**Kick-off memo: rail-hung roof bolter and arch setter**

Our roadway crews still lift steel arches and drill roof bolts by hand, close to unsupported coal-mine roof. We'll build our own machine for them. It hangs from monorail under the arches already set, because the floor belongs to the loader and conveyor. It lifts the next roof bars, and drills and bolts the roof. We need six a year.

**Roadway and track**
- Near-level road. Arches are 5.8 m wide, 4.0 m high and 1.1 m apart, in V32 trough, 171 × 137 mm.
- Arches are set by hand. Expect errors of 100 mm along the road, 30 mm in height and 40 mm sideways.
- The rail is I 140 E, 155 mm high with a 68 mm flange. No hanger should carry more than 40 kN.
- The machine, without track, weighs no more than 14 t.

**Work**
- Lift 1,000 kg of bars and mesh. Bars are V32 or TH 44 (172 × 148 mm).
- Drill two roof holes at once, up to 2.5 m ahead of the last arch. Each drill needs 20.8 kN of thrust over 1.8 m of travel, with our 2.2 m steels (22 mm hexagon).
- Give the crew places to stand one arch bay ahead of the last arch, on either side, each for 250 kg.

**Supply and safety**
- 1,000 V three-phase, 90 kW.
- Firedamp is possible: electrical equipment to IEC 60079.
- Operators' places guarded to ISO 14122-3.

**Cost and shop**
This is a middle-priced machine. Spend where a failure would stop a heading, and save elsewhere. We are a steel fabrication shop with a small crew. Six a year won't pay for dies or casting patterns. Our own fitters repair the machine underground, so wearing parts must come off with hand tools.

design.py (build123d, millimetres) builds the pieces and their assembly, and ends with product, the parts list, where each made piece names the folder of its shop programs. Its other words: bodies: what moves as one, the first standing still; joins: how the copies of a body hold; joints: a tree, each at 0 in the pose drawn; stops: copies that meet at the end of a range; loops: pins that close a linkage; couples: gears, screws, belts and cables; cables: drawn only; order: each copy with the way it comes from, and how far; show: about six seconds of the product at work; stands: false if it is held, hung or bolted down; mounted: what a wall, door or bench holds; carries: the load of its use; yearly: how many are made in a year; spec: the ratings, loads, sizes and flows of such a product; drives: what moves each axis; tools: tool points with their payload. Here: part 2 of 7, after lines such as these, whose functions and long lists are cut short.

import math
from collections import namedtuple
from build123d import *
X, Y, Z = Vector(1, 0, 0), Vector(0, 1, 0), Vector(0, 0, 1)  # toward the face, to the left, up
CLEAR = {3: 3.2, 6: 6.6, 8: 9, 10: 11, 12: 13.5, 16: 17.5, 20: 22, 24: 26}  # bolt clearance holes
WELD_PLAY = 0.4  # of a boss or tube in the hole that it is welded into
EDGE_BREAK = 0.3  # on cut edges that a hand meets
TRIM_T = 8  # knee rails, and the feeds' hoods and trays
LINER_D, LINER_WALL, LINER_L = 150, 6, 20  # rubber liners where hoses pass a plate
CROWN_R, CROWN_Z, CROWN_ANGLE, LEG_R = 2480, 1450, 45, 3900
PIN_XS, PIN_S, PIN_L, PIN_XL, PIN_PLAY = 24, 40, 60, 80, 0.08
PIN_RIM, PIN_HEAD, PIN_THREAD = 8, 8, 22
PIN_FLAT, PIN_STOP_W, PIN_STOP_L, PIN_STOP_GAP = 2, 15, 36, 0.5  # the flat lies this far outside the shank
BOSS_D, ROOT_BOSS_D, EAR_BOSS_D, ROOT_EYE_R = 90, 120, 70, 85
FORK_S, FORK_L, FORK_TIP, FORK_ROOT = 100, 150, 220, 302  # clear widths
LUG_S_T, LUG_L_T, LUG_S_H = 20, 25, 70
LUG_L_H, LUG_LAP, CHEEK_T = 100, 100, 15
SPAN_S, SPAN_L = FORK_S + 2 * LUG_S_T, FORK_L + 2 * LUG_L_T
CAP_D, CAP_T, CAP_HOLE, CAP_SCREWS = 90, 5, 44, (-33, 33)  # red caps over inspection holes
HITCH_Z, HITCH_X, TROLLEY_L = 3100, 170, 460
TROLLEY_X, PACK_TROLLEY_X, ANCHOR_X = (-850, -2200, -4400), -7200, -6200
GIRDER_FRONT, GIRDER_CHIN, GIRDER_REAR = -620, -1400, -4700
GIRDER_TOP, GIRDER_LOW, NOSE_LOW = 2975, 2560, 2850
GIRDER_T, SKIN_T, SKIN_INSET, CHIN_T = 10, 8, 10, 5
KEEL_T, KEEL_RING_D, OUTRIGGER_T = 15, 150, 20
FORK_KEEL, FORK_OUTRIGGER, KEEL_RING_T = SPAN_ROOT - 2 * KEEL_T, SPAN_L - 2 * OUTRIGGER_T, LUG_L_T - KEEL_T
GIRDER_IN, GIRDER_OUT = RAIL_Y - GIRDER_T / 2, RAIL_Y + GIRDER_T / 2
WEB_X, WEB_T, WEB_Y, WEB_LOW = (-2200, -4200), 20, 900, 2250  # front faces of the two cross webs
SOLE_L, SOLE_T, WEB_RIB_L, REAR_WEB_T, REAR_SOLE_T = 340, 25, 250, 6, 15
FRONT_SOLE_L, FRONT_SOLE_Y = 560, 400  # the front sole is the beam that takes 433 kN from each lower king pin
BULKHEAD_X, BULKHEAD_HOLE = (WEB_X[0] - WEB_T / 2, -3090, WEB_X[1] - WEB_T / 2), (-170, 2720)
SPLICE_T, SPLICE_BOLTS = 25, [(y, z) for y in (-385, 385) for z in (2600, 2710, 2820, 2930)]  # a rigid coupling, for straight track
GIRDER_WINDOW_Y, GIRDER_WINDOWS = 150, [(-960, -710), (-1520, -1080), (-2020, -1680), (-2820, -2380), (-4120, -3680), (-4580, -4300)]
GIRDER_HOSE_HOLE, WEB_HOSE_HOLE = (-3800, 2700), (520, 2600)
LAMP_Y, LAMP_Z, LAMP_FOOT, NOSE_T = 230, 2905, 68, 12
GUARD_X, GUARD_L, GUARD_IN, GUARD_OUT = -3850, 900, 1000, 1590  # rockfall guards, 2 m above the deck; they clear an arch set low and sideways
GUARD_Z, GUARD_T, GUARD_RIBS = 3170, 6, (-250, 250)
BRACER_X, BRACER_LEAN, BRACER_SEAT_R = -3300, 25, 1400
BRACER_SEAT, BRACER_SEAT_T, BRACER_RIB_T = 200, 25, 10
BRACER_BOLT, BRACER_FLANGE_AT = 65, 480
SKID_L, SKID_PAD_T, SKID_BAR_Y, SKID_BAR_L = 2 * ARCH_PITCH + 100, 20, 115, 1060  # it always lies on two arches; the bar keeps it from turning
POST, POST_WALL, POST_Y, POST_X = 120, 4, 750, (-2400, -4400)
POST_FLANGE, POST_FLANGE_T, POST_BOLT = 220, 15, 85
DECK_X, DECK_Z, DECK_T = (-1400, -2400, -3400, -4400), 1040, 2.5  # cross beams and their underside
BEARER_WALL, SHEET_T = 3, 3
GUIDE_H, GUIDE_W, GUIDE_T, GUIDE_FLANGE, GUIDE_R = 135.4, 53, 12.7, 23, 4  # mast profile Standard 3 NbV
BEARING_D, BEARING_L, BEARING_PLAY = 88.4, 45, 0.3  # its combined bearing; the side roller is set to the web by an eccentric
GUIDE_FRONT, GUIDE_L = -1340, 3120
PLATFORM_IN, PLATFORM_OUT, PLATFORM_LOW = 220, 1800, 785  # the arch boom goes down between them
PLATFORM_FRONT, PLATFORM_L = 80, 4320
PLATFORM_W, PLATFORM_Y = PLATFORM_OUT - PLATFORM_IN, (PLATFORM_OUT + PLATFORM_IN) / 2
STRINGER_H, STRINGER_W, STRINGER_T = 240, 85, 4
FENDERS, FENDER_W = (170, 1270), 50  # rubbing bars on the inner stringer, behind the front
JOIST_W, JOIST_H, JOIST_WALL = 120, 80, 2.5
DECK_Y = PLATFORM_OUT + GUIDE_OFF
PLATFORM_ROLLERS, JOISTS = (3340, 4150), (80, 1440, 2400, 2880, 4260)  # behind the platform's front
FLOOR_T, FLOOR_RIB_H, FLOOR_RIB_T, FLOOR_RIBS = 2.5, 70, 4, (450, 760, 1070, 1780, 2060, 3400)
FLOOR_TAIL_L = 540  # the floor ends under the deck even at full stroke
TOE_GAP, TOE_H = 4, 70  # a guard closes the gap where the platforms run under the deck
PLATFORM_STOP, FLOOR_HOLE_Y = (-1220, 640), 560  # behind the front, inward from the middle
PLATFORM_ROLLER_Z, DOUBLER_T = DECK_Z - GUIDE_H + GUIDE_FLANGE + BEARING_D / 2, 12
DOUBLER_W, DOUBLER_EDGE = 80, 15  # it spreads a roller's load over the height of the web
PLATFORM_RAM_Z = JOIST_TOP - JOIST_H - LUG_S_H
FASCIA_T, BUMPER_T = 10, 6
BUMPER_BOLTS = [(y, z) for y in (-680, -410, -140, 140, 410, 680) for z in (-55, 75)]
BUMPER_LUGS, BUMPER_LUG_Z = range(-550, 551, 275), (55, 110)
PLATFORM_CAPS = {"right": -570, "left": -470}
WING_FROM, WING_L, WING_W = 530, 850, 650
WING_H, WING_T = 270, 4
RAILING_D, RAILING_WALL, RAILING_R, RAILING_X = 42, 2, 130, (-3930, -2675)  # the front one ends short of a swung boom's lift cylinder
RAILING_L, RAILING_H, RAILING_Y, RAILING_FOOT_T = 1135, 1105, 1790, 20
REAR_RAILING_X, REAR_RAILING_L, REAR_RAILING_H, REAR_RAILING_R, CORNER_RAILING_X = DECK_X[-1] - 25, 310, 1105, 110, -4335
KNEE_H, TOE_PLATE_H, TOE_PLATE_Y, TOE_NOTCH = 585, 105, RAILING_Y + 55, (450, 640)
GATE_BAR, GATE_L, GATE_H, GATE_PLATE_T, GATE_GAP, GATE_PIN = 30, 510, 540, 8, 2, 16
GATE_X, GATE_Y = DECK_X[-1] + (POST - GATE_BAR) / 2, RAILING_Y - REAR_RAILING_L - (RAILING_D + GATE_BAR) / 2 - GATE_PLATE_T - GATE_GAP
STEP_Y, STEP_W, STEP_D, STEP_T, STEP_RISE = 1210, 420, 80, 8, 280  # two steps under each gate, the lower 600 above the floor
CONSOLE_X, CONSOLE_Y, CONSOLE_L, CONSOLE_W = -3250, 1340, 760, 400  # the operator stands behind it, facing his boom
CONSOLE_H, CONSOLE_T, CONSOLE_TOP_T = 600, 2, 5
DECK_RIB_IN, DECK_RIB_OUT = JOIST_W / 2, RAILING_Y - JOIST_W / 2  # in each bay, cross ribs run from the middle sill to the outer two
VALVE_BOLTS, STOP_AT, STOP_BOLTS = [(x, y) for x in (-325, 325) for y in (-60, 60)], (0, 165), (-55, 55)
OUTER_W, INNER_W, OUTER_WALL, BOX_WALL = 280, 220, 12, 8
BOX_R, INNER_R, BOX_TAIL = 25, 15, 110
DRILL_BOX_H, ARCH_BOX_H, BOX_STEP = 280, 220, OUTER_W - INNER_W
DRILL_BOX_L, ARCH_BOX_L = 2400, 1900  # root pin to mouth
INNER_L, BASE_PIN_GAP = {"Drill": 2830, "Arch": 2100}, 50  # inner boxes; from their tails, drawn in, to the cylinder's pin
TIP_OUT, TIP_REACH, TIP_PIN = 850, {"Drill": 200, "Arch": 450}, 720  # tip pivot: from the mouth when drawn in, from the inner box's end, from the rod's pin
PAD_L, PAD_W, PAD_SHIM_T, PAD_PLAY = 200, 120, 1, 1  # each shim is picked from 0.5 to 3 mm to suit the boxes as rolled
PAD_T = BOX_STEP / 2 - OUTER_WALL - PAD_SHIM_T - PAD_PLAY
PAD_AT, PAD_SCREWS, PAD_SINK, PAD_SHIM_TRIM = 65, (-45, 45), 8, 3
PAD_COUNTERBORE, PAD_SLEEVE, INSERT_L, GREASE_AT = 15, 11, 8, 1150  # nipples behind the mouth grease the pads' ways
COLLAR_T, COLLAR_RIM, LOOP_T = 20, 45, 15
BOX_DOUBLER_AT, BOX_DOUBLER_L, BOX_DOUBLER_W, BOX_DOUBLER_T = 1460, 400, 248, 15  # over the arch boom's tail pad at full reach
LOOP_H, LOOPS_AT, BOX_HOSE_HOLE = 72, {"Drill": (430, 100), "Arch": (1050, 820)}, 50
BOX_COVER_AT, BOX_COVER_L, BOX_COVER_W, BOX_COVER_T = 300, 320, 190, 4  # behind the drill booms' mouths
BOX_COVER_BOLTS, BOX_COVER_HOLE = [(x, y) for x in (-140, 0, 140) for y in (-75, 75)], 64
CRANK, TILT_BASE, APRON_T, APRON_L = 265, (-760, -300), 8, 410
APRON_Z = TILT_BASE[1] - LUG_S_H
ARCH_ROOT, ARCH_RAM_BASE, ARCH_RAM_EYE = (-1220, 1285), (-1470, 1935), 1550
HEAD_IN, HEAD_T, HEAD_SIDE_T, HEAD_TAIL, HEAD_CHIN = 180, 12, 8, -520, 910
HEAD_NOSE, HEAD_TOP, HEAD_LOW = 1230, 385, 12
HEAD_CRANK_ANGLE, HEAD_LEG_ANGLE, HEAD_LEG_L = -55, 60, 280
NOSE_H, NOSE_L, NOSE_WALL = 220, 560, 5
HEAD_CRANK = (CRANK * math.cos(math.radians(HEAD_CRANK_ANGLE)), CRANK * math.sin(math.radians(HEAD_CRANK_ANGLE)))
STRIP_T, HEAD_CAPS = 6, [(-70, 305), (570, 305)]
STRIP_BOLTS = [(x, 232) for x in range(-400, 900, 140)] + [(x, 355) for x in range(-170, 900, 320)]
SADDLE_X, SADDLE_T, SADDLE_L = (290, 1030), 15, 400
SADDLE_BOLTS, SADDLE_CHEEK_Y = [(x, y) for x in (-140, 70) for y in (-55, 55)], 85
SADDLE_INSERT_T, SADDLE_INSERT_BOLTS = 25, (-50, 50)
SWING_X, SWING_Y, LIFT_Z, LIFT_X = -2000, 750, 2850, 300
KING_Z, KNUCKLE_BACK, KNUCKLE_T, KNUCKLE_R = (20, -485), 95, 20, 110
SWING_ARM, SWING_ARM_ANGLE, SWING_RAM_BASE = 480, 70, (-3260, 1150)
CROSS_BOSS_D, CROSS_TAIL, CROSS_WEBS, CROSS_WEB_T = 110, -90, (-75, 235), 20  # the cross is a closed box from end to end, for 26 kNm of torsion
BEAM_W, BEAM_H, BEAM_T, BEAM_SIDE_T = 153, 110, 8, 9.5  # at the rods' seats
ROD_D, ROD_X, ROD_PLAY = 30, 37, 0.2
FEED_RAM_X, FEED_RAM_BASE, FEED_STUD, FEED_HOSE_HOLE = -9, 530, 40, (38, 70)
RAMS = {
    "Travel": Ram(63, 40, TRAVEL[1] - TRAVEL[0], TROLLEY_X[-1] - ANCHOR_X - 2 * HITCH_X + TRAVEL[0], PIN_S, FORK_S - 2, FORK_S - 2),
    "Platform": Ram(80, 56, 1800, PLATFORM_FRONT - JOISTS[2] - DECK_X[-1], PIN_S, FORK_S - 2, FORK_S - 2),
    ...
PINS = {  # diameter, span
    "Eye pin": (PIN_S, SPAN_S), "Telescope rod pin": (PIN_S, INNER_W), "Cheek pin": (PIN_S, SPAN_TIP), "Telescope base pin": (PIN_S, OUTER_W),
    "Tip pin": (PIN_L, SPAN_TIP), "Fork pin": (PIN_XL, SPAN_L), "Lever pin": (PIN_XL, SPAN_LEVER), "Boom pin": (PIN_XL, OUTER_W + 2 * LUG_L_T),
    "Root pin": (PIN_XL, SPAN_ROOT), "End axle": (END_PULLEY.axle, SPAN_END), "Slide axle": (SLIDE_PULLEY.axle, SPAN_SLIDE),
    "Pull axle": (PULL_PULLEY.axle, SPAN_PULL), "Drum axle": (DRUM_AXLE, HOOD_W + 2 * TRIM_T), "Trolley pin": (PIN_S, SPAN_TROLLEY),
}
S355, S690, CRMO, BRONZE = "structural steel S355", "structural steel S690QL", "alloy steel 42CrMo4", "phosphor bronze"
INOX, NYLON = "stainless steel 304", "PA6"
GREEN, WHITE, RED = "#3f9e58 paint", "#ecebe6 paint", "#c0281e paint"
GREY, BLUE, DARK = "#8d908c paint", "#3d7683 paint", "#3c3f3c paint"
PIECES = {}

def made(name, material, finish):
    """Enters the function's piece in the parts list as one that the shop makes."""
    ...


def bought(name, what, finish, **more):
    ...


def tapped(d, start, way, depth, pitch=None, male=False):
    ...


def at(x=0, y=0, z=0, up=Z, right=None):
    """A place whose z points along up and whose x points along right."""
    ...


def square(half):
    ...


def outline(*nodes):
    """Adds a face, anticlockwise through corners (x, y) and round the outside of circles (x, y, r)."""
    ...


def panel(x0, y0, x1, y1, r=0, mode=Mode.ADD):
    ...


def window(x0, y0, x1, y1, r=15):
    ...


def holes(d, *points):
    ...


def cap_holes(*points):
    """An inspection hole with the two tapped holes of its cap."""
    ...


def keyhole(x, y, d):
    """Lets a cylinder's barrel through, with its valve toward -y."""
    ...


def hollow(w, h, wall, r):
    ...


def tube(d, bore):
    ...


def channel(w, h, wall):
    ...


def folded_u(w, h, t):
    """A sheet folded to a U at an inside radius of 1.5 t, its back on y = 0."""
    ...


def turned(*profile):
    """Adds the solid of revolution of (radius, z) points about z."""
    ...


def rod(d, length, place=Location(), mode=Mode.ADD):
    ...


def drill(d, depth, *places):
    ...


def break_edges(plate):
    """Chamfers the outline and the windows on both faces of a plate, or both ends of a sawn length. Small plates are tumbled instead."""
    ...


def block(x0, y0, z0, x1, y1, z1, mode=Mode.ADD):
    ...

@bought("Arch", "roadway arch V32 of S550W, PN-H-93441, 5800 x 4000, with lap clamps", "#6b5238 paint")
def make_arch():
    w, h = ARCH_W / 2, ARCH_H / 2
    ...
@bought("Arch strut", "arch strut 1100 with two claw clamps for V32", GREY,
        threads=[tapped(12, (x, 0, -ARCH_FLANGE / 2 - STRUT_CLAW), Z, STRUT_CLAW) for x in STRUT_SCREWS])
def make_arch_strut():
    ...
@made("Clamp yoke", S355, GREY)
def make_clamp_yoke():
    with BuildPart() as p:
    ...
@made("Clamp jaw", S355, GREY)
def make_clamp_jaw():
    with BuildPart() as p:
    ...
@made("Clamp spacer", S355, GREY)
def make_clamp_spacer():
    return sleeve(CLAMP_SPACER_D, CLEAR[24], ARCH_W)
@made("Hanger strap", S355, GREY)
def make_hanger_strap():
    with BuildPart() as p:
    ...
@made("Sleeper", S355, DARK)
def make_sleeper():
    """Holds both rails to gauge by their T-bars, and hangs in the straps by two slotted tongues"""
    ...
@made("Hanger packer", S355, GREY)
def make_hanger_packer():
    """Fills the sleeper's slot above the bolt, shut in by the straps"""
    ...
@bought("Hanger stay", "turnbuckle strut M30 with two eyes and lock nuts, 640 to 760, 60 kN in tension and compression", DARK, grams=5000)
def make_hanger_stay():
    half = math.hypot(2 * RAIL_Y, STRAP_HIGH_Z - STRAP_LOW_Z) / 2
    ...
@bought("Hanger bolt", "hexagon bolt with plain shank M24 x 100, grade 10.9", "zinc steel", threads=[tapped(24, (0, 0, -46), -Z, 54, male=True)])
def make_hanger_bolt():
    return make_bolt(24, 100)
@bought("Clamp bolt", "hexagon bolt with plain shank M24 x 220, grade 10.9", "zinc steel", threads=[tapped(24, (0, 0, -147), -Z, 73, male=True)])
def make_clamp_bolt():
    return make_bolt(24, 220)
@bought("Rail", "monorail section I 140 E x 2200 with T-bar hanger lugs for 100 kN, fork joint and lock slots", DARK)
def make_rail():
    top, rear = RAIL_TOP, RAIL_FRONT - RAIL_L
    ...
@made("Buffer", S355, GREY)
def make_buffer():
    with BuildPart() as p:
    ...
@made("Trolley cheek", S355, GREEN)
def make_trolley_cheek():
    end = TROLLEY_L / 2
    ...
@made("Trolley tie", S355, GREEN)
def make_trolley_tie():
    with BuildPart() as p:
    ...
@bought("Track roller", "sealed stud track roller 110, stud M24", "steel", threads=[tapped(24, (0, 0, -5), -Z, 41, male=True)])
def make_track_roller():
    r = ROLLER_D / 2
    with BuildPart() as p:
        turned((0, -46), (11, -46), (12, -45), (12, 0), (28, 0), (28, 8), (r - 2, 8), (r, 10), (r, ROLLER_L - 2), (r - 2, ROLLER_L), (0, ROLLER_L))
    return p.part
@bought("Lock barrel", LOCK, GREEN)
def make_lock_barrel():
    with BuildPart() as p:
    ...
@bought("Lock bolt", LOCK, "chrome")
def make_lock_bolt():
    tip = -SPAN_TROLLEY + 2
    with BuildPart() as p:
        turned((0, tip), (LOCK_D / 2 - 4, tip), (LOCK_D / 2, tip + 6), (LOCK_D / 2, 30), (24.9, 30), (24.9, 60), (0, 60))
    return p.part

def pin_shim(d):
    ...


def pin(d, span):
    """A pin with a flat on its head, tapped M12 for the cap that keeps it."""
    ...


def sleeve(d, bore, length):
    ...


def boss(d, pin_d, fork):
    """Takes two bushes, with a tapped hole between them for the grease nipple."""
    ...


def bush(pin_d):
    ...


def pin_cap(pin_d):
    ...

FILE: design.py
@made("Eye pin", CRMO, "blackened steel")
def make_eye_pin():
    return pin(*PINS["Eye pin"])


@made("Trolley pin", CRMO, "blackened steel")
def make_trolley_pin():
    return pin(*PINS["Trolley pin"])


@made("Telescope rod pin", CRMO, "blackened steel")
def make_telescope_rod_pin():
    return pin(*PINS["Telescope rod pin"])


@made("Cheek pin", CRMO, "blackened steel")
def make_cheek_pin():
    return pin(*PINS["Cheek pin"])


@made("Telescope base pin", CRMO, "blackened steel")
def make_telescope_base_pin():
    return pin(*PINS["Telescope base pin"])


@made("Fork pin", CRMO, "blackened steel")
def make_fork_pin():
    return pin(*PINS["Fork pin"])


@made("Lever pin", CRMO, "blackened steel")
def make_lever_pin():
    return pin(*PINS["Lever pin"])


@made("Tip pin", CRMO, "blackened steel")
def make_tip_pin():
    return pin(*PINS["Tip pin"])


@made("Boom pin", CRMO, "blackened steel")
def make_boom_pin():
    return pin(*PINS["Boom pin"])


@made("Root pin", CRMO, "blackened steel")
def make_root_pin():
    return pin(*PINS["Root pin"])


@made("Small pin cap", S355, GREEN)
def make_small_pin_cap():
    return pin_cap(PIN_S)


@made("Large pin cap", S355, GREEN)
def make_large_pin_cap():
    return pin_cap(PIN_L)


@made("Root pin cap", S355, GREEN)
def make_root_pin_cap():
    return pin_cap(PIN_XL)


@bought("Axle shim", "pack of shim washers 24 x 40, picked at assembly from 0 to 5 mm", "steel")
def make_axle_shim():
    return pin_shim(PIN_XS)


@bought("Small pin shim", "pack of shim rings DIN 988, 40 x 50, picked at assembly from 0 to 5 mm", "steel")
def make_small_pin_shim():
    return pin_shim(PIN_S)


@bought("Large pin shim", "pack of shim rings DIN 988, 60 x 75, picked at assembly from 0 to 5 mm", "steel")
def make_large_pin_shim():
    return pin_shim(PIN_L)


@bought("Root pin shim", "pack of shim rings DIN 988, 80 x 100, picked at assembly from 0 to 5 mm", "steel")
def make_root_pin_shim():
    return pin_shim(PIN_XL)


@made("Pin stop", S355, GREEN)
def make_pin_stop():
    with BuildPart() as p:
        with BuildSketch():
            Rectangle(PIN_STOP_W, PIN_STOP_L)
        extrude(amount=PIN_HEAD / 2, both=True)
    return p.part


PIECES["Red eye cap"] = {**PIECES["Small pin cap"], "finish": RED}
PIECES["Red pin cap"] = {**PIECES["Large pin cap"], "finish": RED}
PIECES["White pin stop"] = {**PIECES["Pin stop"], "finish": WHITE}


@made("Red cap", S355, RED)
def make_red_cap():
    with BuildPart() as p:
        with BuildSketch():
            Circle(CAP_D / 2)
            holes(CLEAR[6], *[(0, y) for y in CAP_SCREWS])
        extrude(amount=CAP_T / 2, both=True)
    return p.part


@made("Bush", BRONZE, "bronze")
def make_bush():
    return bush(PIN_L)


@made("Root bush", BRONZE, "bronze")
def make_root_bush():
    return bush(PIN_XL)


@made("Root boss", S355, GREEN)
def make_root_boss():
    return boss(ROOT_BOSS_D, PIN_XL, FORK_ROOT)


@made("Tip boss", S355, GREEN)
def make_tip_boss():
    return boss(BOSS_D, PIN_L, FORK_TIP)


@made("Cross boss", S355, GREEN)
def make_cross_boss():
    return boss(CROSS_BOSS_D, PIN_L, FORK_TIP)


@made("King boss", S355, GREEN)
def make_king_boss():
    return boss(ROOT_BOSS_D, PIN_XL, FORK_L)


@bought("Grease nipple", "grease nipple DIN 71412 A M8", "zinc steel", threads=[tapped(8, (0, 0, 0), -Z, 8, male=True)])
def make_grease_nipple():
    with BuildPart() as p:
        with BuildSketch():
            RegularPolygon(4.5, 6, major_radius=False)
        extrude(amount=3)
        turned((0, -8), (4, -8), (4, 1), (2.4, 3), (2.4, 6), (3.25, 7.5), (2, 10), (0, 10))
    return p.part


def liner(d, wall, length):
    """Lines a hole of diameter d; its flange lies on z = 0."""
    r = d / 2
    with BuildPart() as p:
        turned((r - wall, -length), (r - 0.1, -length), (r - 0.1, 0), (r + wall, 0), (r + wall, wall / 2), (r - wall, wall / 2))
    return p.part


@bought("Hose liner", "flanged rubber liner 150", "black rubber", material="rubber NBR")
def make_hose_liner():
    return liner(LINER_D, LINER_WALL, LINER_L)


@bought("Hose grommet", "flanged rubber grommet 38", "black rubber", material="rubber NBR")
def make_hose_grommet():
    return liner(FEED_HOSE_HOLE[0], LINER_WALL / 2, BEAM_T)


@made("Ear boss", S355, GREEN)
def make_ear_boss():
    return sleeve(EAR_BOSS_D, PIN_S, FORK_S - 2)


@made("Small lug", S355, GREEN)
def make_small_lug():
    with BuildPart() as p:
        with BuildSketch():
            outline((-60, -LUG_S_H), (60, -LUG_S_H), (0, 0, 45))
            holes(PIN_S, (0, 0))
        extrude(amount=LUG_S_T / 2, both=True)
    return p.part


@made("Large lug", S355, GREEN)
def make_large_lug():
    with BuildPart() as p:
        with BuildSketch():
            outline((-180, -LUG_L_H), (-180, -LUG_L_H - LUG_LAP), (180, -LUG_L_H - LUG_LAP), (180, -LUG_L_H), (0, 0, ROOT_EYE_R))
            holes(PIN_XL, (0, 0))
        extrude(amount=LUG_L_T / 2, both=True)
        break_edges(p)
    return p.part


# ================================================================ Frame
def ear(x):
    """The corners of a girder's ear for the trolley at x, from front to rear."""
    return (x + 130, GIRDER_TOP), (x, HITCH_Z, 65), (x - 130, GIRDER_TOP)


@made("Girder side", S355, GREEN)
def make_girder_side():
    soles = (WEB_LOW + REAR_SOLE_T, WEB_LOW + SOLE_T)
    drops = [corner for x, length, rise, sole in zip(WEB_X[::-1], (SOLE_L, FRONT_SOLE_L), (60, 340), soles)
             for corner in ((x - WEB_T - length - rise, GIRDER_LOW), (x - WEB_T - length, sole), (x - WEB_T, sole), (x - WEB_T, GIRDER_LOW))]
    with BuildPart() as p:
        with BuildSketch():
            outline((GIRDER_REAR, GIRDER_LOW), *drops, (GIRDER_CHIN, GIRDER_LOW), (GIRDER_FRONT, NOSE_LOW), (GIRDER_FRONT, GIRDER_TOP),
                    *[corner for x in TROLLEY_X for corner in ear(x)], (GIRDER_REAR, GIRDER_TOP))
            holes(EAR_BOSS_D + WELD_PLAY, *[(x, HITCH_Z) for x in TROLLEY_X])
            holes(200, (WEB_X[1] - WEB_T - SOLE_L / 2, 2430))
            holes(LINER_D, GIRDER_HOSE_HOLE)
        extrude(amount=GIRDER_T / 2, both=True)
        break_edges(p)
    return p.part


@made("Ear doubler", S355, GREEN)
def make_ear_doubler():
    """Stands on the girder's top behind an ear, for the drills' side thrust"""
    front, crown, rear = ear(0)
    with BuildPart() as p:
        with BuildSketch():
            outline((rear[0], GIRDER_TOP - SKIN_INSET), (front[0], GIRDER_TOP - SKIN_INSET), front, crown, rear)
            holes(EAR_BOSS_D + WELD_PLAY, (0, HITCH_Z))
        extrude(amount=SKIN_T / 2, both=True)
    return p.part


@made("Bulkhead", S355, GREEN)
def make_bulkhead():
    with BuildPart() as p:
        with BuildSketch():
            panel(-GIRDER_IN, GIRDER_LOW + SKIN_INSET + SKIN_T, GIRDER_IN, GIRDER_TOP - SKIN_INSET - SKIN_T)
            holes(LINER_D, BULKHEAD_HOLE)
            holes(200, (140, (GIRDER_LOW + GIRDER_TOP) / 2))
        extrude(amount=SKIN_T / 2, both=True)
    return p.part


@made("Girder top", S355, GREEN)
def make_girder_top():
    with BuildPart() as p:
        with BuildSketch():
            panel(GIRDER_REAR, -GIRDER_IN, GIRDER_FRONT, GIRDER_IN)
            for rear, front in GIRDER_WINDOWS:
                window(rear, -GIRDER_WINDOW_Y, front, GIRDER_WINDOW_Y, 100)
        extrude(amount=SKIN_T / 2, both=True)
        break_edges(p)
    return p.part


@made("Girder bottom", S355, GREEN)
def make_girder_bottom():
    with BuildPart() as p:
        with BuildSketch():
            panel(GIRDER_REAR, -GIRDER_IN, GIRDER_CHIN, GIRDER_IN)
            window(-3700, -150, -3100, 150, 100)
            window(-4520, -150, -4060, 150, 100)
        extrude(amount=SKIN_T / 2, both=True)
        break_edges(p)
    return p.part


@made("Girder chin", S355, GREEN)
def make_girder_chin():
    with BuildPart() as p:
        with BuildSketch():
            panel(10, -GIRDER_IN, 810, GIRDER_IN)
            holes(130, (300, 0))
        extrude(amount=CHIN_T / 2, both=True)
        break_edges(p)
    return p.part


@made("Girder nose", S355, GREEN)
def make_girder_nose():
    with BuildPart() as p:
        with BuildSketch():
            panel(-GIRDER_OUT, NOSE_LOW, GIRDER_OUT, GIRDER_TOP)
            holes(12, *[(y - LAMP_FOOT, LAMP_Z) for y in (-LAMP_Y, 0, LAMP_Y)])
            holes(26, *[(y, LAMP_Z) for y in (-LAMP_Y, 0, LAMP_Y)])
        extrude(amount=NOSE_T / 2, both=True)
        break_edges(p)
    return p.part


@made("Splice plate", S355, GREEN)
def make_splice_plate():
    with BuildPart() as p:
        with BuildSketch():
            panel(-430, GIRDER_LOW - 20, 430, GIRDER_TOP + 20, 25)
            holes(CLEAR[20], *SPLICE_BOLTS)
            window(-280, 2600, 280, 2930, 60)
        extrude(amount=SPLICE_T / 2, both=True)
        break_edges(p)
    return p.part


@made("Cross web", S355, GREEN)
def make_cross_web():
    lever = LIFT_Z + KING_Z[0]
    with BuildPart() as p:
        with BuildSketch():
            panel(-WEB_Y, WEB_LOW, WEB_Y, GIRDER_TOP)
            window(-GIRDER_OUT - WELD_PLAY, GIRDER_LOW, GIRDER_OUT + WELD_PLAY, GIRDER_TOP + 1, 0)
            with Locations((-WEB_Y, lever), (WEB_Y, lever)):  # the swing levers turn into these notches
                RectangleRounded(2 * (WEB_Y - SWING_Y + 20), FORK_L - 8, 5, mode=Mode.SUBTRACT)
            window(-220, 2340, 220, 2490, 60)
            holes(LINER_D, *[(s * WEB_HOSE_HOLE[0], WEB_HOSE_HOLE[1]) for s in (-1, 1)])
        extrude(amount=WEB_T / 2, both=True)
        break_edges(p)
    return p.part


@made("Rear web", S355, GREEN)
def make_rear_web():
    with BuildPart() as p:
        with BuildSketch():
            outline((-WEB_Y, WEB_LOW), (WEB_Y, WEB_LOW), (WEB_Y, 2400), (400, 2900), (-400, 2900), (-WEB_Y, 2400))
            window(-GIRDER_OUT - WELD_PLAY, GIRDER_LOW, GIRDER_OUT + WELD_PLAY, GIRDER_TOP, 0)
            window(-250, 2340, 250, 2490, 60)
            holes(LINER_D, *[(s * WEB_HOSE_HOLE[0], WEB_HOSE_HOLE[1]) for s in (-1, 1)])
        extrude(amount=REAR_WEB_T / 2, both=True)
        break_edges(p)
    return p.part


def post_holes(d):
    holes(d, *[(POST_X[0] - WEB_X[0] + WEB_T + dx, s * POST_Y + dy) for s in (-1, 1) for dx, dy in square(POST_BOLT)])


@made("Sole plate", S355, GREEN)
def make_sole_plate():
    with BuildPart() as p:
        with BuildSketch():
            outline((0, -WEB_Y), (0, WEB_Y), (-SOLE_L, WEB_Y), (-FRONT_SOLE_L, FRONT_SOLE_Y), (-FRONT_SOLE_L, -FRONT_SOLE_Y), (-SOLE_L, -WEB_Y))
            post_holes(20)
            window(130 - FRONT_SOLE_L, -250, -110, 250, 100)
        extrude(amount=SOLE_T / 2, both=True)
        break_edges(p)
    return p.part


@made("Rear sole", S355, GREEN)
def make_rear_sole():
    """Carries only the deck's rear posts."""
    with BuildPart() as p:
        with BuildSketch():
            panel(-SOLE_L, -WEB_Y, 0, WEB_Y)
            post_holes(CLEAR[20])
            window(70 - SOLE_L, -280, -90, 280, 60)
            holes(190, *[(-SOLE_L / 2 - 10, s * 490) for s in (-1, 1)])
        extrude(amount=REAR_SOLE_T / 2, both=True)
        break_edges(p)
    return p.part


@made("Web rib", S355, GREEN)
def make_web_rib():
    with BuildPart() as p:
        with BuildSketch():
            panel(-WEB_RIB_L, WEB_LOW + SOLE_T, 0, LIFT_Z + KING_Z[0] - SPAN_L / 2)
            holes(130, (-WEB_RIB_L / 2, 2640))
        extrude(amount=LUG_L_T / 2, both=True)
        break_edges(p)
    return p.part


@made("Outrigger", S355, GREEN)
def make_outrigger():
    """y runs out from the girder's side."""
    front, (x, y), edge = WEB_X[0] - WEB_T, (SWING_RAM_BASE[0], SWING_RAM_BASE[1] - GIRDER_OUT), WEB_Y - GIRDER_OUT - 20
    with BuildPart() as p:
        with BuildSketch():
            outline((-3150, 0), (front, 0), (front, edge), (-2800, edge), (x + 90, y - 85), (x, y, ROOT_EYE_R), (x - 60, y - 170), (-3150, 400))
            holes(PIN_XL, (x, y))
            window(-3010, 70, -2680, 410, 90)
            window(-2590, 70, -2330, 380, 90)
        extrude(amount=OUTRIGGER_T / 2, both=True)
        break_edges(p)
    return p.part


@made("Swing ear", S355, GREEN)
def make_swing_ear():
    with BuildPart() as p:
        with BuildSketch():
            outline((WEB_X[0] - SWING_X, -130), (0, 0, ROOT_EYE_R), (WEB_X[0] - SWING_X, 130))
            holes(PIN_XL, (0, 0))
        extrude(amount=LUG_L_T / 2, both=True)
        break_edges(p)
    return p.part


@made("Keel", S355, GREEN)
def make_keel():
    top = GIRDER_LOW + SKIN_INSET
    with BuildPart() as p:
        with BuildSketch():
            outline((WEB_X[0], top), (WEB_X[0], 1950), (*ARCH_ROOT, 95), (GIRDER_CHIN - 20, top))
            holes(PIN_XL, ARCH_ROOT, ARCH_RAM_BASE)
            holes(340, (-1690, 2300))
            holes(220, (-1880, 1980))
            holes(140, (-1480, 1680))
        extrude(amount=KEEL_T / 2, both=True)
        break_edges(p)
    return p.part


@made("Keel ring", S355, GREEN)
def make_keel_ring():
    """Lengthens a pin's bore on the keel's inner face"""
    return sleeve(KEEL_RING_D, PIN_XL, KEEL_RING_T)


@made("Keel back", S355, GREEN)
def make_keel_back():
    with BuildPart() as p:
        with BuildSketch():
            Rectangle(FORK_KEEL, 280)
        extrude(amount=SKIN_T / 2, both=True)
        break_edges(p)
    return p.part


@made("Bracer rib", S355, GREEN)
def make_bracer_rib():
    seat = [(Pos(0, CROWN_Z) * Rot(0, 0, -BRACER_LEAN) * Pos(u, BRACER_SEAT_R + v)).position for u, v in ((110, -90), (110, 10), (-110, 10))]
    with BuildPart() as p:
        with BuildSketch():
            outline((GIRDER_OUT, GIRDER_LOW + 10), *[(v.X, v.Y) for v in seat], (GIRDER_OUT, GIRDER_TOP - SKIN_INSET))
        extrude(amount=BRACER_RIB_T / 2, both=True)
        break_edges(p)
    return p.part


@made("Bracer seat", S355, GREEN)
def make_bracer_seat():
    with BuildPart() as p:
        with BuildSketch():
            panel(-BRACER_SEAT / 2, -110, BRACER_SEAT / 2, SKID_BAR_Y + 35)
            keyhole(0, 0, ram_sizes(RAMS["Bracer"])[0])
            holes(ROD_D + 1, (0, SKID_BAR_Y))
            holes(16, *square(BRACER_BOLT))
        extrude(amount=BRACER_SEAT_T / 2, both=True)
        break_edges(p)
    return p.part


@made("Bracer skid", S355, GREEN)
def make_bracer_skid():
    with BuildPart() as p:
        with BuildSketch():
            hollow(POST, POST, POST_WALL, 2 * POST_WALL)
        extrude(amount=SKID_L)
        drill(CLEAR[20], POST_WALL, at(0, -POST / 2, SKID_L / 2, Y))
        drill(50, POST_WALL, at(0, POST / 2, SKID_L / 2, -Y))
        break_edges(p)
    return p.part


@made("Skid pad", S355, GREEN)
def make_skid_pad():
    with BuildPart() as p:
        with BuildSketch():
            outline((-150, -POST / 2), (150, -POST / 2), (150, POST / 2), (0, SKID_BAR_Y, 35), (-150, POST / 2))
            holes(CLEAR[20], (0, 0))
            holes(ROD_D + WELD_PLAY, (0, SKID_BAR_Y))
        extrude(amount=SKID_PAD_T / 2, both=True)
        break_edges(p)
    return p.part


@made("Skid bar", INOX, "stainless steel")
def make_skid_bar():
    with BuildPart() as p:
        with BuildSketch():
            Circle(ROD_D / 2)
        extrude(amount=SKID_BAR_L)
    return p.part


@made("Guard roof", S355, GREEN)
def make_guard_roof():
    with BuildPart() as p:
        with BuildSketch():
            RectangleRounded(GUARD_L, GUARD_OUT - GUARD_IN, 40)
        extrude(amount=GUARD_T / 2, both=True)
        break_edges(p)
    return p.part


@made("Guard rib", S355, GREEN)
def make_guard_rib():
    with BuildPart() as p:
        with BuildSketch():
            outline((GIRDER_OUT, 2740), (940, 2810), (GUARD_IN + 90, GUARD_Z - 110), (GUARD_OUT, GUARD_Z - 30), (GUARD_OUT, GUARD_Z),
                    (GUARD_IN, GUARD_Z), (860, 2950), (GIRDER_OUT, 2950))
        extrude(amount=SKIN_T / 2, both=True)
        break_edges(p)
    return p.part


# ================================================================ Deck
@made("Post", S355, GREEN)
def make_post():
    with BuildPart() as p:
        with BuildSketch():
            hollow(POST, POST, BEARER_WALL, 2 * BEARER_WALL)
        extrude(amount=WEB_LOW - POST_FLANGE_T - DECK_Z - POST)
    return p.part


@made("Post flange", S355, GREEN)
def make_post_flange():
    with BuildPart() as p:
        with BuildSketch():
            RectangleRounded(POST_FLANGE, POST_FLANGE, 20)
            holes(CLEAR[20], *square(POST_BOLT))
            holes(34, (0, 0))
        extrude(amount=POST_FLANGE_T / 2, both=True)
        break_edges(p)
    return p.part


@made("Deck beam", S355, GREEN)
def make_deck_beam():
    with BuildPart() as p:
        with BuildSketch():
            hollow(POST, POST, POST_WALL, 2 * POST_WALL)
        extrude(amount=2 * DECK_Y)
    return p.part


@made("Deck bearer", S355, GREEN)
def make_deck_bearer():
    """The cross beam between the posts' two, which carries only the floor and the consoles."""
    with BuildPart() as p:
        with BuildSketch():
            hollow(POST, POST, BEARER_WALL, 2 * BEARER_WALL)
        extrude(amount=2 * DECK_Y)
    return p.part


@made("Beam cap", S355, GREEN)
def make_beam_cap():
    with BuildPart() as p:
        with BuildSketch():
            RectangleRounded(POST - POST_WALL, POST - POST_WALL, 1.5 * POST_WALL)
        extrude(amount=POST_WALL / 2, both=True)
    return p.part


@bought("Guide channel", "hot-rolled, fine-straightened mast profile Standard 3 NbV x 3120, sold with its combined bearings", GREEN)
def make_guide_channel():
    with BuildPart() as p:
        with BuildSketch():
            panel(-GUIDE_H / 2, 0, GUIDE_H / 2, GUIDE_W)
            window(GUIDE_FLANGE - GUIDE_H / 2, GUIDE_T, GUIDE_H / 2 - GUIDE_FLANGE, 2 * GUIDE_W, GUIDE_R)
        extrude(amount=GUIDE_L)
    return p.part


@bought("Platform bearing", "combined bearing 88.4 for Standard 3 NbV, side roller adjustable by 3, stud M24", "steel",
        threads=[tapped(24, (0, 0, -5), -Z, 43, male=True)])
def make_platform_bearing():
    r, tyre = BEARING_D / 2, BEARING_L - 3.5
    with BuildPart() as p:
        turned((0, -48), (11, -48), (12, -47), (12, 0), (29, 0), (29, 11), (r - 3, 11), (r, 14), (r, tyre - 3), (r - 3, tyre), (0, tyre))
        rod(26, 16, at(0, -8, BEARING_L - 13, Y))
    return p.part


@made("Deck plate", S355, GREEN)
def make_deck_plate():
    with BuildPart() as p:
        with BuildSketch():
            panel(1, -DECK_Y, DECK_X[0] - DECK_X[1] - 1, DECK_Y)
            for y in (-POST_Y, POST_Y):
                window(0, y - POST / 2 - 10, POST / 2 + 10, y + POST / 2 + 10, 0)
        extrude(amount=DECK_T / 2, both=True)
        break_edges(p)
    return p.part

@made("Deck cross rib", S355, GREEN)
def make_deck_cross_rib():
    with BuildPart() as p:
        with BuildSketch():
            Rectangle(DECK_RIB_OUT - DECK_RIB_IN, FLOOR_RIB_H)
        extrude(amount=FLOOR_RIB_T / 2, both=True)
        break_edges(p)
    return p.part


@made("Deck lug", S355, GREEN)
def make_deck_lug():
    with BuildPart() as p:
        with BuildSketch():
            outline((-45, PLATFORM_RAM_Z - DECK_Z), (45, PLATFORM_RAM_Z - DECK_Z), (0, 0, 45))
            holes(PIN_S, (0, 0))
        extrude(amount=LUG_S_T / 2, both=True)
    return p.part


@made("Skirt", S355, GREEN)
def make_skirt():
    with BuildPart() as p:
        with BuildSketch():
            outline((-4450, 830), (-3300, PLATFORM_LOW), (GUIDE_FRONT - 10, PLATFORM_LOW), (GUIDE_FRONT - 10, DECK_Z), (-3700, DECK_Z), (-4450, 930))
        extrude(amount=DECK_T / 2, both=True)
        break_edges(p)
    return p.part


def railing(length, height, r):
    with BuildPart() as p:
        with BuildLine(Plane.XZ) as path:
            FilletPolyline((0, 0), (0, height), (length, height), (length, 0), radius=r)
        with BuildSketch():
            tube(RAILING_D, RAILING_D - 2 * RAILING_WALL)
        sweep(path=path.wire())
    return p.part


@made("Railing", S355, GREEN)
def make_railing():
    return railing(RAILING_L, RAILING_H, RAILING_R)


@made("Rear railing", S355, GREEN)
def make_rear_railing():
    return railing(REAR_RAILING_L, REAR_RAILING_H, REAR_RAILING_R)


@made("Deck sill", S355, GREEN)
def make_deck_sill():
    """Between two cross beams, under the railings' feet and along the middle"""
    with BuildPart() as p:
        with BuildSketch():
            hollow(JOIST_W, JOIST_H, JOIST_WALL, 2 * JOIST_WALL)
        extrude(amount=DECK_X[0] - DECK_X[1] - POST)
    return p.part


@made("Toe guard", S355, GREEN)
def make_toe_guard():
    with BuildPart() as p:
        with BuildSketch():
            Rectangle(PLATFORM_W - 2 * (STRINGER_W + TOE_GAP), TOE_H)
        extrude(amount=SHEET_T / 2, both=True)
        break_edges(p)
    return p.part


@made("Railing foot", S355, GREEN)
def make_railing_foot():
    with BuildPart() as p:
        with BuildSketch():
            tube(100, RAILING_D + WELD_PLAY)
        extrude(amount=RAILING_FOOT_T / 2, both=True)
    return p.part


@made("Knee rail", S355, GREEN)
def make_knee_rail():
    with BuildPart() as p:
        with BuildSketch():
            Rectangle(RAILING_L + 20, 50)
        extrude(amount=TRIM_T / 2, both=True)
        break_edges(p)
    return p.part


@made("Rear knee rail", S355, GREEN)
def make_rear_knee_rail():
    with BuildPart() as p:
        with BuildSketch():
            Rectangle(REAR_RAILING_L + 20, 50)
        extrude(amount=TRIM_T / 2, both=True)
        break_edges(p)
    return p.part


@made("Middle rail", S355, GREEN)
def make_middle_rail():
    """The knee rail between the rear posts; the rear sole above it is the top rail."""
    return sleeve(RAILING_D, RAILING_D - 2 * RAILING_WALL, 2 * POST_Y - POST)


SIDE_TOE_L, REAR_TOE_L = DECK_X[0] + POST / 2 - DECK_X[-1], TOE_PLATE_Y + SHEET_T - RAILING_Y + REAR_RAILING_L


def toe_plate(length, notches=()):
    with BuildPart() as p:
        with BuildSketch():
            panel(-length / 2, 0, length / 2, TOE_PLATE_H)
            for start, end in notches:
                window(start, -30, end, 65, 20)
        extrude(amount=SHEET_T / 2, both=True)
        break_edges(p)
    return p.part


@made("Side toe plate", S355, GREEN)
def make_side_toe_plate():
    return toe_plate(SIDE_TOE_L)


@made("Rear toe plate", S355, GREEN)
def make_rear_toe_plate():
    return toe_plate(REAR_TOE_L)


@made("Middle toe plate", S355, GREEN)
def make_middle_toe_plate():
    """Notched for the platforms' hoses and cables."""
    return toe_plate(2 * POST_Y - POST, [sorted(s * y for y in TOE_NOTCH) for s in (-1, 1)])


GATE = "self-closing safety gate 600, ISO 14122-3, with a spring in its weld-on hinge"


@bought("Gate hinge", GATE, GREEN)
def make_gate_hinge():
    """About the hinge's axis, at half height; the gate opens from x to y."""
    back, end = -GATE_BAR / 2 - GATE_GAP, GATE_H / 2 + 0.2
    with BuildPart() as p:
        block(back - GATE_PLATE_T, REAR_RAILING_X - GATE_X - 15, 0, back, 50, end + 12)
        block(back, -20, end, 20, 20, end + 12)
        block(back, 25, end - GATE_BAR, -GATE_BAR / 2, 50, end)
        drill(GATE_PIN + 0.2, 12, at(z=end))
        mirror(about=Plane.XY)
    return p.part


@bought("Gate leaf", GATE, GREEN)
def make_gate_leaf():
    half, top = GATE_BAR / 2, GATE_H / 2
    with BuildPart() as p:
        for inset, mode in ((0, Mode.ADD), (2, Mode.SUBTRACT)):
            block(0, inset - half, top - GATE_BAR + inset, GATE_L, half - inset, top - inset, mode)
            block(GATE_L - GATE_BAR + inset, inset - half, 0, GATE_L - inset, half - inset, top - inset, mode)
        rod(GATE_BAR - 2, top)
        rod(GATE_PIN, top + 12)
        block(GATE_L - GATE_BAR, half, 0, GATE_Y - POST_Y - 20, half + 6, 25)  # the striker, which shuts against the post
        mirror(about=Plane.XY)
    return p.part


@made("Step hoop", S355, GREEN)
def make_step_hoop():
    with BuildPart() as p:
        with BuildSketch():
            folded_u(STEP_W, 2 * STEP_RISE + STEP_T, STEP_T)
        extrude(amount=STEP_D)
    return p.part


@made("Step", S355, GREEN)
def make_step():
    with BuildPart() as p:
        with BuildSketch():
            Rectangle(STEP_D, STEP_W - 2 * STEP_T)
            holes(34, *[(0, y) for y in range(-140, 141, 70)])  # for grip, and to shed mud
        extrude(amount=STEP_T / 2, both=True)
        break_edges(p)
    return p.part


@made("Console body", S355, GREEN)
def make_console_body():
    with BuildPart() as p:
        with BuildSketch():
            folded_u(CONSOLE_L, CONSOLE_W, CONSOLE_T)
        extrude(amount=CONSOLE_H)
        chamfer(p.edges().filter_by(Axis.Z).group_by(Axis.Y)[-1], EDGE_BREAK)
    return p.part


@made("Console top", S355, GREEN)
def make_console_top():
    with BuildPart() as p:
        with BuildSketch():
            RectangleRounded(CONSOLE_L + 30, CONSOLE_W + 30, 20)
            holes(CLEAR[12], *VALVE_BOLTS)
            holes(6, *[(STOP_AT[0] + x, STOP_AT[1]) for x in STOP_BOLTS])
        extrude(amount=CONSOLE_TOP_T / 2, both=True)
        break_edges(p)
    return p.part


# ================================================================ Platforms: the stringers' z runs back from the front
@made("Stringer", S355, GREEN)
def make_stringer():
    with BuildPart() as p:
        with BuildSketch():
            channel(STRINGER_H, STRINGER_W, STRINGER_T)
        extrude(amount=PLATFORM_L)
        drill(24.5, STRINGER_T, *[at(PLATFORM_ROLLER_Z - PLATFORM_LOW - STRINGER_H / 2, 0, z, Y) for z in PLATFORM_ROLLERS])
        break_edges(p)
    return p.part


@made("Mirrored stringer", S355, GREEN)
def make_mirrored_stringer():
    with BuildPart() as p:
        with BuildSketch():
            channel(STRINGER_H, STRINGER_W, STRINGER_T)
        extrude(amount=PLATFORM_L)
        drill(24.5, STRINGER_T, *[at(PLATFORM_LOW + STRINGER_H / 2 - PLATFORM_ROLLER_Z, 0, z, Y) for z in PLATFORM_ROLLERS])
        break_edges(p)
    return p.part


@made("Roller doubler", S355, GREEN)
def make_roller_doubler():
    low = PLATFORM_LOW - PLATFORM_ROLLER_Z
    with BuildPart() as p:
        with BuildSketch():
            panel(-DOUBLER_W / 2, low + DOUBLER_EDGE, DOUBLER_W / 2, low + STRINGER_H - DOUBLER_EDGE, 10)
            holes(24.5, (0, 0))
        extrude(amount=DOUBLER_T / 2, both=True)
    return p.part


@made("Joist", S355, GREEN)
def make_joist():
    with BuildPart() as p:
        with BuildSketch():
            hollow(JOIST_W, JOIST_H, JOIST_WALL, 2 * JOIST_WALL)
        extrude(amount=PLATFORM_W - 2 * STRINGER_T)
    return p.part


@made("Platform floor", S355, GREEN)
def make_platform_floor():
    with BuildPart() as p:
        with BuildSketch():
            Rectangle(PLATFORM_L / 3 - 2, PLATFORM_W - 2 * STRINGER_W)
            holes(FEED_HOSE_HOLE[0], *[(PLATFORM_STOP[0] + PLATFORM_L / 6, s * FLOOR_HOLE_Y) for s in (-1, 1)])  # for water and a cable
        extrude(amount=FLOOR_T / 2, both=True)
        break_edges(p)
    return p.part


@made("Floor tail", S355, GREEN)
def make_floor_tail():
    with BuildPart() as p:
        with BuildSketch():
            Rectangle(FLOOR_TAIL_L, PLATFORM_W - 2 * STRINGER_W)
        extrude(amount=FLOOR_T / 2, both=True)
        break_edges(p)
    return p.part


@made("Floor rib", S355, GREEN)
def make_floor_rib():
    with BuildPart() as p:
        with BuildSketch():
            Rectangle(PLATFORM_W - 2 * STRINGER_T, FLOOR_RIB_H)
        extrude(amount=FLOOR_RIB_T / 2, both=True)
        break_edges(p)
    return p.part


@made("Fascia", S355, GREEN)
def make_fascia():
    with BuildPart() as p:
        with BuildSketch():
            Rectangle(PLATFORM_W, STRINGER_H + 20)
            holes(12, *BUMPER_BOLTS)
            holes(CAP_HOLE, *[(y, 0) for y in PLATFORM_CAPS.values()])
            for y in (-275, 0, 275, 545):
                window(y - 100, -80, y + 100, 80, 30)
        extrude(amount=FASCIA_T / 2, both=True)
        break_edges(p)
    return p.part


@made("Bumper", S355, GREEN)
def make_bumper():
    with BuildPart() as p:
        with BuildSketch():
            RectangleRounded(PLATFORM_W - 60, STRINGER_H - 20, 25)
            holes(CLEAR[12], *BUMPER_BOLTS)
            cap_holes(*[(y, 0) for y in PLATFORM_CAPS.values()])
        extrude(amount=BUMPER_T / 2, both=True)
        break_edges(p)
    return p.part


@made("Bumper lug", S355, GREEN)
def make_bumper_lug():
    """Lagging boards are rested on a row of these."""
    low, top = BUMPER_LUG_Z
    with BuildPart() as p:
        with BuildSketch():
            outline((0, low), (50, top - 12), (50, top), (0, top))
        extrude(amount=FASCIA_T / 2, both=True)
    return p.part


@made("Fender", S355, GREEN)
def make_fender():
    with BuildPart() as p:
        with BuildSketch():
            RectangleRounded(FENDER_W, STRINGER_H - 50, 5)
        extrude(amount=FASCIA_T / 2, both=True)
    return p.part


@made("Wing end", S355, GREEN)
def make_wing_end():
    with BuildPart() as p:
        with BuildSketch():
            outline((0, 0), (WING_W, 0), (WING_W, WING_H), (0, STRINGER_H))
        extrude(amount=WING_T / 2, both=True)
        break_edges(p)
    return p.part


@made("Wing rib", S355, GREEN)
def make_wing_rib():
    with BuildPart() as p:
        with BuildSketch():
            outline((10, 5), (WING_W - 10, 5), (WING_W - 10, 60), (10, 170))
        extrude(amount=WING_T / 2, both=True)
        break_edges(p)
    return p.part


@made("Wing side", S355, GREEN)
def make_wing_side():
    with BuildPart() as p:
        with BuildSketch():
            Rectangle(WING_L, WING_H)
        extrude(amount=WING_T / 2, both=True)
        break_edges(p)
    return p.part


@made("Wing floor", S355, GREEN)
def make_wing_floor():
    with BuildPart() as p:
        with BuildSketch():
            Rectangle(WING_L - 2 * WING_T, WING_W)
        extrude(amount=SHEET_T / 2, both=True)
    return p.part


# ================================================================ Telescopes
def pad_places(w, h, z, inward):
    """On each face of a box w x h, at z along it: a place whose z points out.
    Pads lie crosswise, to bear near the corners; those on the arch boom's low sides lie lengthwise, further inward."""
    along, side_z = (Y, z) if h == w else (Z, z + inward * (PAD_L - PAD_W) / 2)
    return [*(at(s * w / 2, 0, side_z, X * s, along) for s in (1, -1)), *(at(0, s * h / 2, z, Y * s, X) for s in (1, -1))]


def cover_places():
    return [at(s * OUTER_W / 2, 0, DRILL_BOX_L - BOX_COVER_AT, X * s, Z) for s in (1, -1)]


def across(w, z):
    return at(-w / 2, 0, z, X)


def outer_box(kind, h, length):
    """Along z from the root pin."""
    with BuildPart() as p:
        with BuildSketch(Plane.XY.offset(-BOX_TAIL)):
            hollow(OUTER_W, h, OUTER_WALL, BOX_R)
        extrude(amount=BOX_TAIL + length)
        drill(ROOT_BOSS_D + WELD_PLAY, OUTER_W, across(OUTER_W, 0))
        drill(PIN_S, OUTER_W, across(OUTER_W, length + TIP_OUT - TIP_PIN - RAMS[f"{kind} telescope"].closed))
        if kind == "Drill":
            drill(64, OUTER_WALL, at(0, -h / 2, BOX_HOSE_HOLE, Y))
            for face in cover_places():
                drill(BOX_COVER_HOLE, OUTER_WALL, face * Pos(0, 0, -OUTER_WALL))
                drill(10, OUTER_WALL, *[face * Pos(x, y, -OUTER_WALL) for x, y in BOX_COVER_BOLTS])
        drill(CLEAR[8], OUTER_WALL, *[face * Pos(x, 0, -OUTER_WALL) for face in pad_places(OUTER_W, h, length - PAD_AT, -1) for x in PAD_SCREWS])
        drill(8, OUTER_WALL, *[face * Pos(0, 0, -OUTER_WALL) for face in pad_places(OUTER_W, h, length - GREASE_AT, 0)])
        break_edges(p)
    return p.part


def inner_box(kind, h):
    """Along z from its tail."""
    length = INNER_L[kind]
    with BuildPart() as p:
        with BuildSketch():
            hollow(INNER_W, h, BOX_WALL, INNER_R)
        extrude(amount=length)
        drill(PIN_S, INNER_W, across(INNER_W, length + TIP_REACH[kind] - TIP_PIN))
        drill(8, BOX_WALL, *[face * Pos(x, 0, -BOX_WALL) for face in pad_places(INNER_W, h, PAD_AT, 1) for x in PAD_SCREWS])
    return p.part


@made("Drill outer box", S690, GREEN)
def make_drill_outer_box():
    return outer_box("Drill", DRILL_BOX_H, DRILL_BOX_L)


@made("Arch outer box", S355, GREEN)
def make_arch_outer_box():
    return outer_box("Arch", ARCH_BOX_H, ARCH_BOX_L)


@made("Drill inner box", S690, BLUE)
def make_drill_inner_box():
    return inner_box("Drill", DRILL_BOX_H - BOX_STEP)


@made("Arch inner box", S355, GREEN)
def make_arch_inner_box():
    return inner_box("Arch", ARCH_BOX_H - BOX_STEP)


@made("Drill box cap", S355, GREEN)
def make_drill_box_cap():
    with BuildPart() as p:
        with BuildSketch():
            RectangleRounded(INNER_W - 2 * BOX_WALL - WELD_PLAY, DRILL_BOX_H - BOX_STEP - 2 * BOX_WALL - WELD_PLAY, INNER_R - BOX_WALL)
        extrude(amount=BOX_WALL / 2, both=True)
    return p.part


@made("Arch box cap", S355, GREEN)
def make_arch_box_cap():
    with BuildPart() as p:
        with BuildSketch():
            RectangleRounded(INNER_W - 2 * BOX_WALL - WELD_PLAY, ARCH_BOX_H - BOX_STEP - 2 * BOX_WALL - WELD_PLAY, INNER_R - BOX_WALL)
        extrude(amount=BOX_WALL / 2, both=True)
    return p.part


@made("Drill collar", S355, GREEN)
def make_drill_collar():
    with BuildPart() as p:
        with BuildSketch():
            RectangleRounded(OUTER_W + 2 * COLLAR_RIM, DRILL_BOX_H + 2 * COLLAR_RIM, BOX_R + COLLAR_RIM)
            RectangleRounded(OUTER_W + WELD_PLAY, DRILL_BOX_H + WELD_PLAY, BOX_R, mode=Mode.SUBTRACT)
        extrude(amount=COLLAR_T / 2, both=True)
        break_edges(p)
    return p.part


@made("Arch collar", S355, GREEN)
def make_arch_collar():
    with BuildPart() as p:
        with BuildSketch():
            RectangleRounded(OUTER_W + 2 * COLLAR_RIM, ARCH_BOX_H + 2 * COLLAR_RIM, BOX_R + COLLAR_RIM)
            RectangleRounded(OUTER_W + WELD_PLAY, ARCH_BOX_H + WELD_PLAY, BOX_R, mode=Mode.SUBTRACT)
        extrude(amount=COLLAR_T / 2, both=True)
        break_edges(p)
    return p.part


@made("Box doubler", S355, GREEN)
def make_box_doubler():
    with BuildPart() as p:
        with BuildSketch():
            RectangleRounded(BOX_DOUBLER_L, BOX_DOUBLER_W, 40)
        extrude(amount=BOX_DOUBLER_T / 2, both=True)
        break_edges(p)
    return p.part


@made("Box cover", S355, GREEN)
def make_box_cover():
    """Over the hole through which dirt is flushed out from behind the mouth pads."""
    with BuildPart() as p:
        with BuildSketch():
            RectangleRounded(BOX_COVER_L, BOX_COVER_W, 15)
            holes(CLEAR[10], *BOX_COVER_BOLTS)
        extrude(amount=BOX_COVER_T / 2, both=True)
        break_edges(p)
    return p.part


@made("Hose loop", S355, WHITE)
def make_hose_loop():
    with BuildPart() as p:
        with BuildSketch():
            outline((-60, -LOOP_H), (60, -LOOP_H), (0, 0, 58))
            holes(82, (0, 0))
        extrude(amount=LOOP_T / 2, both=True)
    return p.part


@made("Mouth pad", NYLON, "black plastic")
def make_mouth_pad():
    with BuildPart() as p:
        block(-PAD_L / 2, -PAD_W / 2, 0, PAD_L / 2, PAD_W / 2, PAD_T)
        drill(12, PAD_T, *[at(x) for x in PAD_SCREWS])
    return p.part


@made("Tail pad", NYLON, "black plastic")
def make_tail_pad():
    with BuildPart() as p:
        block(-PAD_L / 2, -PAD_W / 2, 0, PAD_L / 2, PAD_W / 2, PAD_T)
        drill(PAD_SLEEVE, PAD_T, *[at(x) for x in PAD_SCREWS])
        drill(PAD_COUNTERBORE, PAD_SINK, *[at(x, 0, PAD_T - PAD_SINK) for x in PAD_SCREWS])
    return p.part


@bought("Pad sleeve", "compression limiter 11 x 8.4 x 8", "zinc steel")
def make_pad_sleeve():
    return sleeve(PAD_SLEEVE, 8.4, PAD_T - PAD_SINK)


PIECES["Pad screw"] = {"bought": "ISO7380 M8x16"}


def make_pad_screw():
    with BuildPart() as p:
        turned((0, -16), (4, -16), (4, 0), (7, 0), (7, 0.7), (6.3, 1.8), (2.9, 4.4), (0, 4.4))
    return p.part


@bought("Pad insert", "threaded insert M8 in M12 x 8", "zinc steel",
        threads=[tapped(12, (0, 0, INSERT_L / 2), -Z, INSERT_L, male=True), tapped(8, (0, 0, INSERT_L / 2), -Z, INSERT_L)])
def make_pad_insert():
    return sleeve(12, 8, INSERT_L)


@made("Pad shim", INOX, "stainless steel")
def make_pad_shim():
    with BuildPart() as p:
        with BuildSketch():
            Rectangle(PAD_L - 2 * PAD_SHIM_TRIM, PAD_W)
            holes(CLEAR[8], *[(x, 0) for x in PAD_SCREWS])
        extrude(amount=PAD_SHIM_T / 2, both=True)
    return p.part


@made("Tip cheek", S355, GREEN)
def make_tip_cheek():
    with BuildPart() as p:
        with BuildSketch():
            outline((-800, 45, 30), (-790, APRON_Z, 40), (-340, APRON_Z, 40), (0, 0, 80))
            holes(PIN_L, (0, 0))
            holes(PIN_S, (-TIP_PIN, 0), TILT_BASE)
            window(-560, -335, -340, -265)
            window(-900, -190, -450, -120, 30)
            holes(26, (-580, 0), (-330, -150), (-660, -350))
        extrude(amount=CHEEK_T / 2, both=True)
        break_edges(p)
    return p.part


@made("Wrist cheek", S355, GREEN)
def make_wrist_cheek():
    with BuildPart() as p:
        with BuildSketch():
            outline((-790, -240, 40), (-790, APRON_Z, 40), (-340, APRON_Z, 40), (0, 0, 80), (-420, 45, 30), (-500, -200))
            holes(PIN_L, (0, 0))
            holes(PIN_S, TILT_BASE)
            window(-560, -335, -340, -265)
        extrude(amount=CHEEK_T / 2, both=True)
        break_edges(p)
    return p.part


@made("Apron", S355, GREEN)
def make_apron():
    with BuildPart() as p:
        with BuildSketch():
            Rectangle(APRON_L, FORK_TIP)
            holes(44, (-130, 0))
        extrude(amount=APRON_T / 2, both=True)
        break_edges(p)
    return p.part


# ================================================================ Arch head: about its tilt pin
@made("Head side", S355, GREEN)
def make_head_side():
    leg = Pos(*HEAD_CRANK) * Rot(0, 0, HEAD_LEG_ANGLE)
    thigh, toe = [(leg * Pos(u, -LUG_S_H - HEAD_T + r)).position for u, r in ((312, 0), (-45, 50))]
    with BuildPart() as p:
        with BuildSketch():
            outline((HEAD_TAIL, HEAD_TOP), (HEAD_TAIL + 10, 255), (-290, 112), (-95, 50), (0, 0, 80), (toe.X, toe.Y, 50), (thigh.X, HEAD_LOW),
                    (HEAD_CHIN, HEAD_LOW), (HEAD_CHIN, HEAD_TOP))
            holes(BOSS_D + WELD_PLAY, (0, 0))
            holes(82, HEAD_CRANK)
            holes(CAP_HOLE, *HEAD_CAPS)
            holes(10, *STRIP_BOLTS)
            window(430, 85, 515, 155, 10)
        extrude(amount=HEAD_SIDE_T / 2, both=True)
        break_edges(p)
    return p.part


@made("Head leg", S355, GREEN)
def make_head_leg():
    with BuildPart() as p:
        with BuildSketch():
            Rectangle(HEAD_LEG_L, HEAD_IN)
        extrude(amount=HEAD_T / 2, both=True)
        break_edges(p)
    return p.part


@made("Head floor", S355, GREEN)
def make_head_floor():
    with BuildPart() as p:
        with BuildSketch():
            panel(400, -HEAD_IN / 2, HEAD_CHIN, HEAD_IN / 2)
        extrude(amount=HEAD_SIDE_T / 2, both=True)
        break_edges(p)
    return p.part


@made("Head top", S355, GREEN)
def make_head_top():
    with BuildPart() as p:
        with BuildSketch():
            panel(HEAD_TAIL, -115, HEAD_NOSE, 115, 10)
            holes(12, *[(x + dx, y) for x in SADDLE_X for dx, y in SADDLE_BOLTS])
        extrude(amount=HEAD_T / 2, both=True)
        break_edges(p)
    return p.part


@made("Head nose", S355, GREEN)
def make_head_nose():
    """Its holes clear the tips of the strips' bolts."""
    start, middle = HEAD_NOSE - NOSE_L, HEAD_TOP - NOSE_H / 2
    with BuildPart() as p:
        with BuildSketch():
            hollow(HEAD_IN, NOSE_H, NOSE_WALL, 2 * NOSE_WALL)
        extrude(amount=NOSE_L)
        drill(CLEAR[12], NOSE_WALL, *[at(s * HEAD_IN / 2, z - middle, x - start, -X * s) for s in (-1, 1) for x, z in STRIP_BOLTS if x > start])
    return p.part


@made("Nose cap", S355, GREEN)
def make_nose_cap():
    with BuildPart() as p:
        with BuildSketch():
            RectangleRounded(HEAD_IN + 40, NOSE_H + 40, 15)
            holes(28, *square(60))
        extrude(amount=HEAD_T / 2, both=True)
        break_edges(p)
    return p.part


@made("Head strip", S355, GREEN)
def make_head_strip():
    with BuildPart() as p:
        with BuildSketch():
            outline((HEAD_TAIL + 10, HEAD_TOP - 8), (HEAD_TAIL + 20, 255), (-420, 205), (HEAD_CHIN - 10, 205), (HEAD_CHIN - 10, HEAD_TOP - 8))
            holes(CLEAR[10], *STRIP_BOLTS)
            cap_holes(*HEAD_CAPS)
        extrude(amount=STRIP_T / 2, both=True)
        break_edges(p)
    return p.part

@made("Saddle base", S355, GREEN)
def make_saddle_base():
    with BuildPart() as p:
        with BuildSketch():
            RectangleRounded(SADDLE_L, 210, 10)
            holes(CLEAR[12], *SADDLE_BOLTS)
            holes(12, *[(x, 0) for x in SADDLE_INSERT_BOLTS])
        extrude(amount=SADDLE_T / 2, both=True)
        break_edges(p)
    return p.part
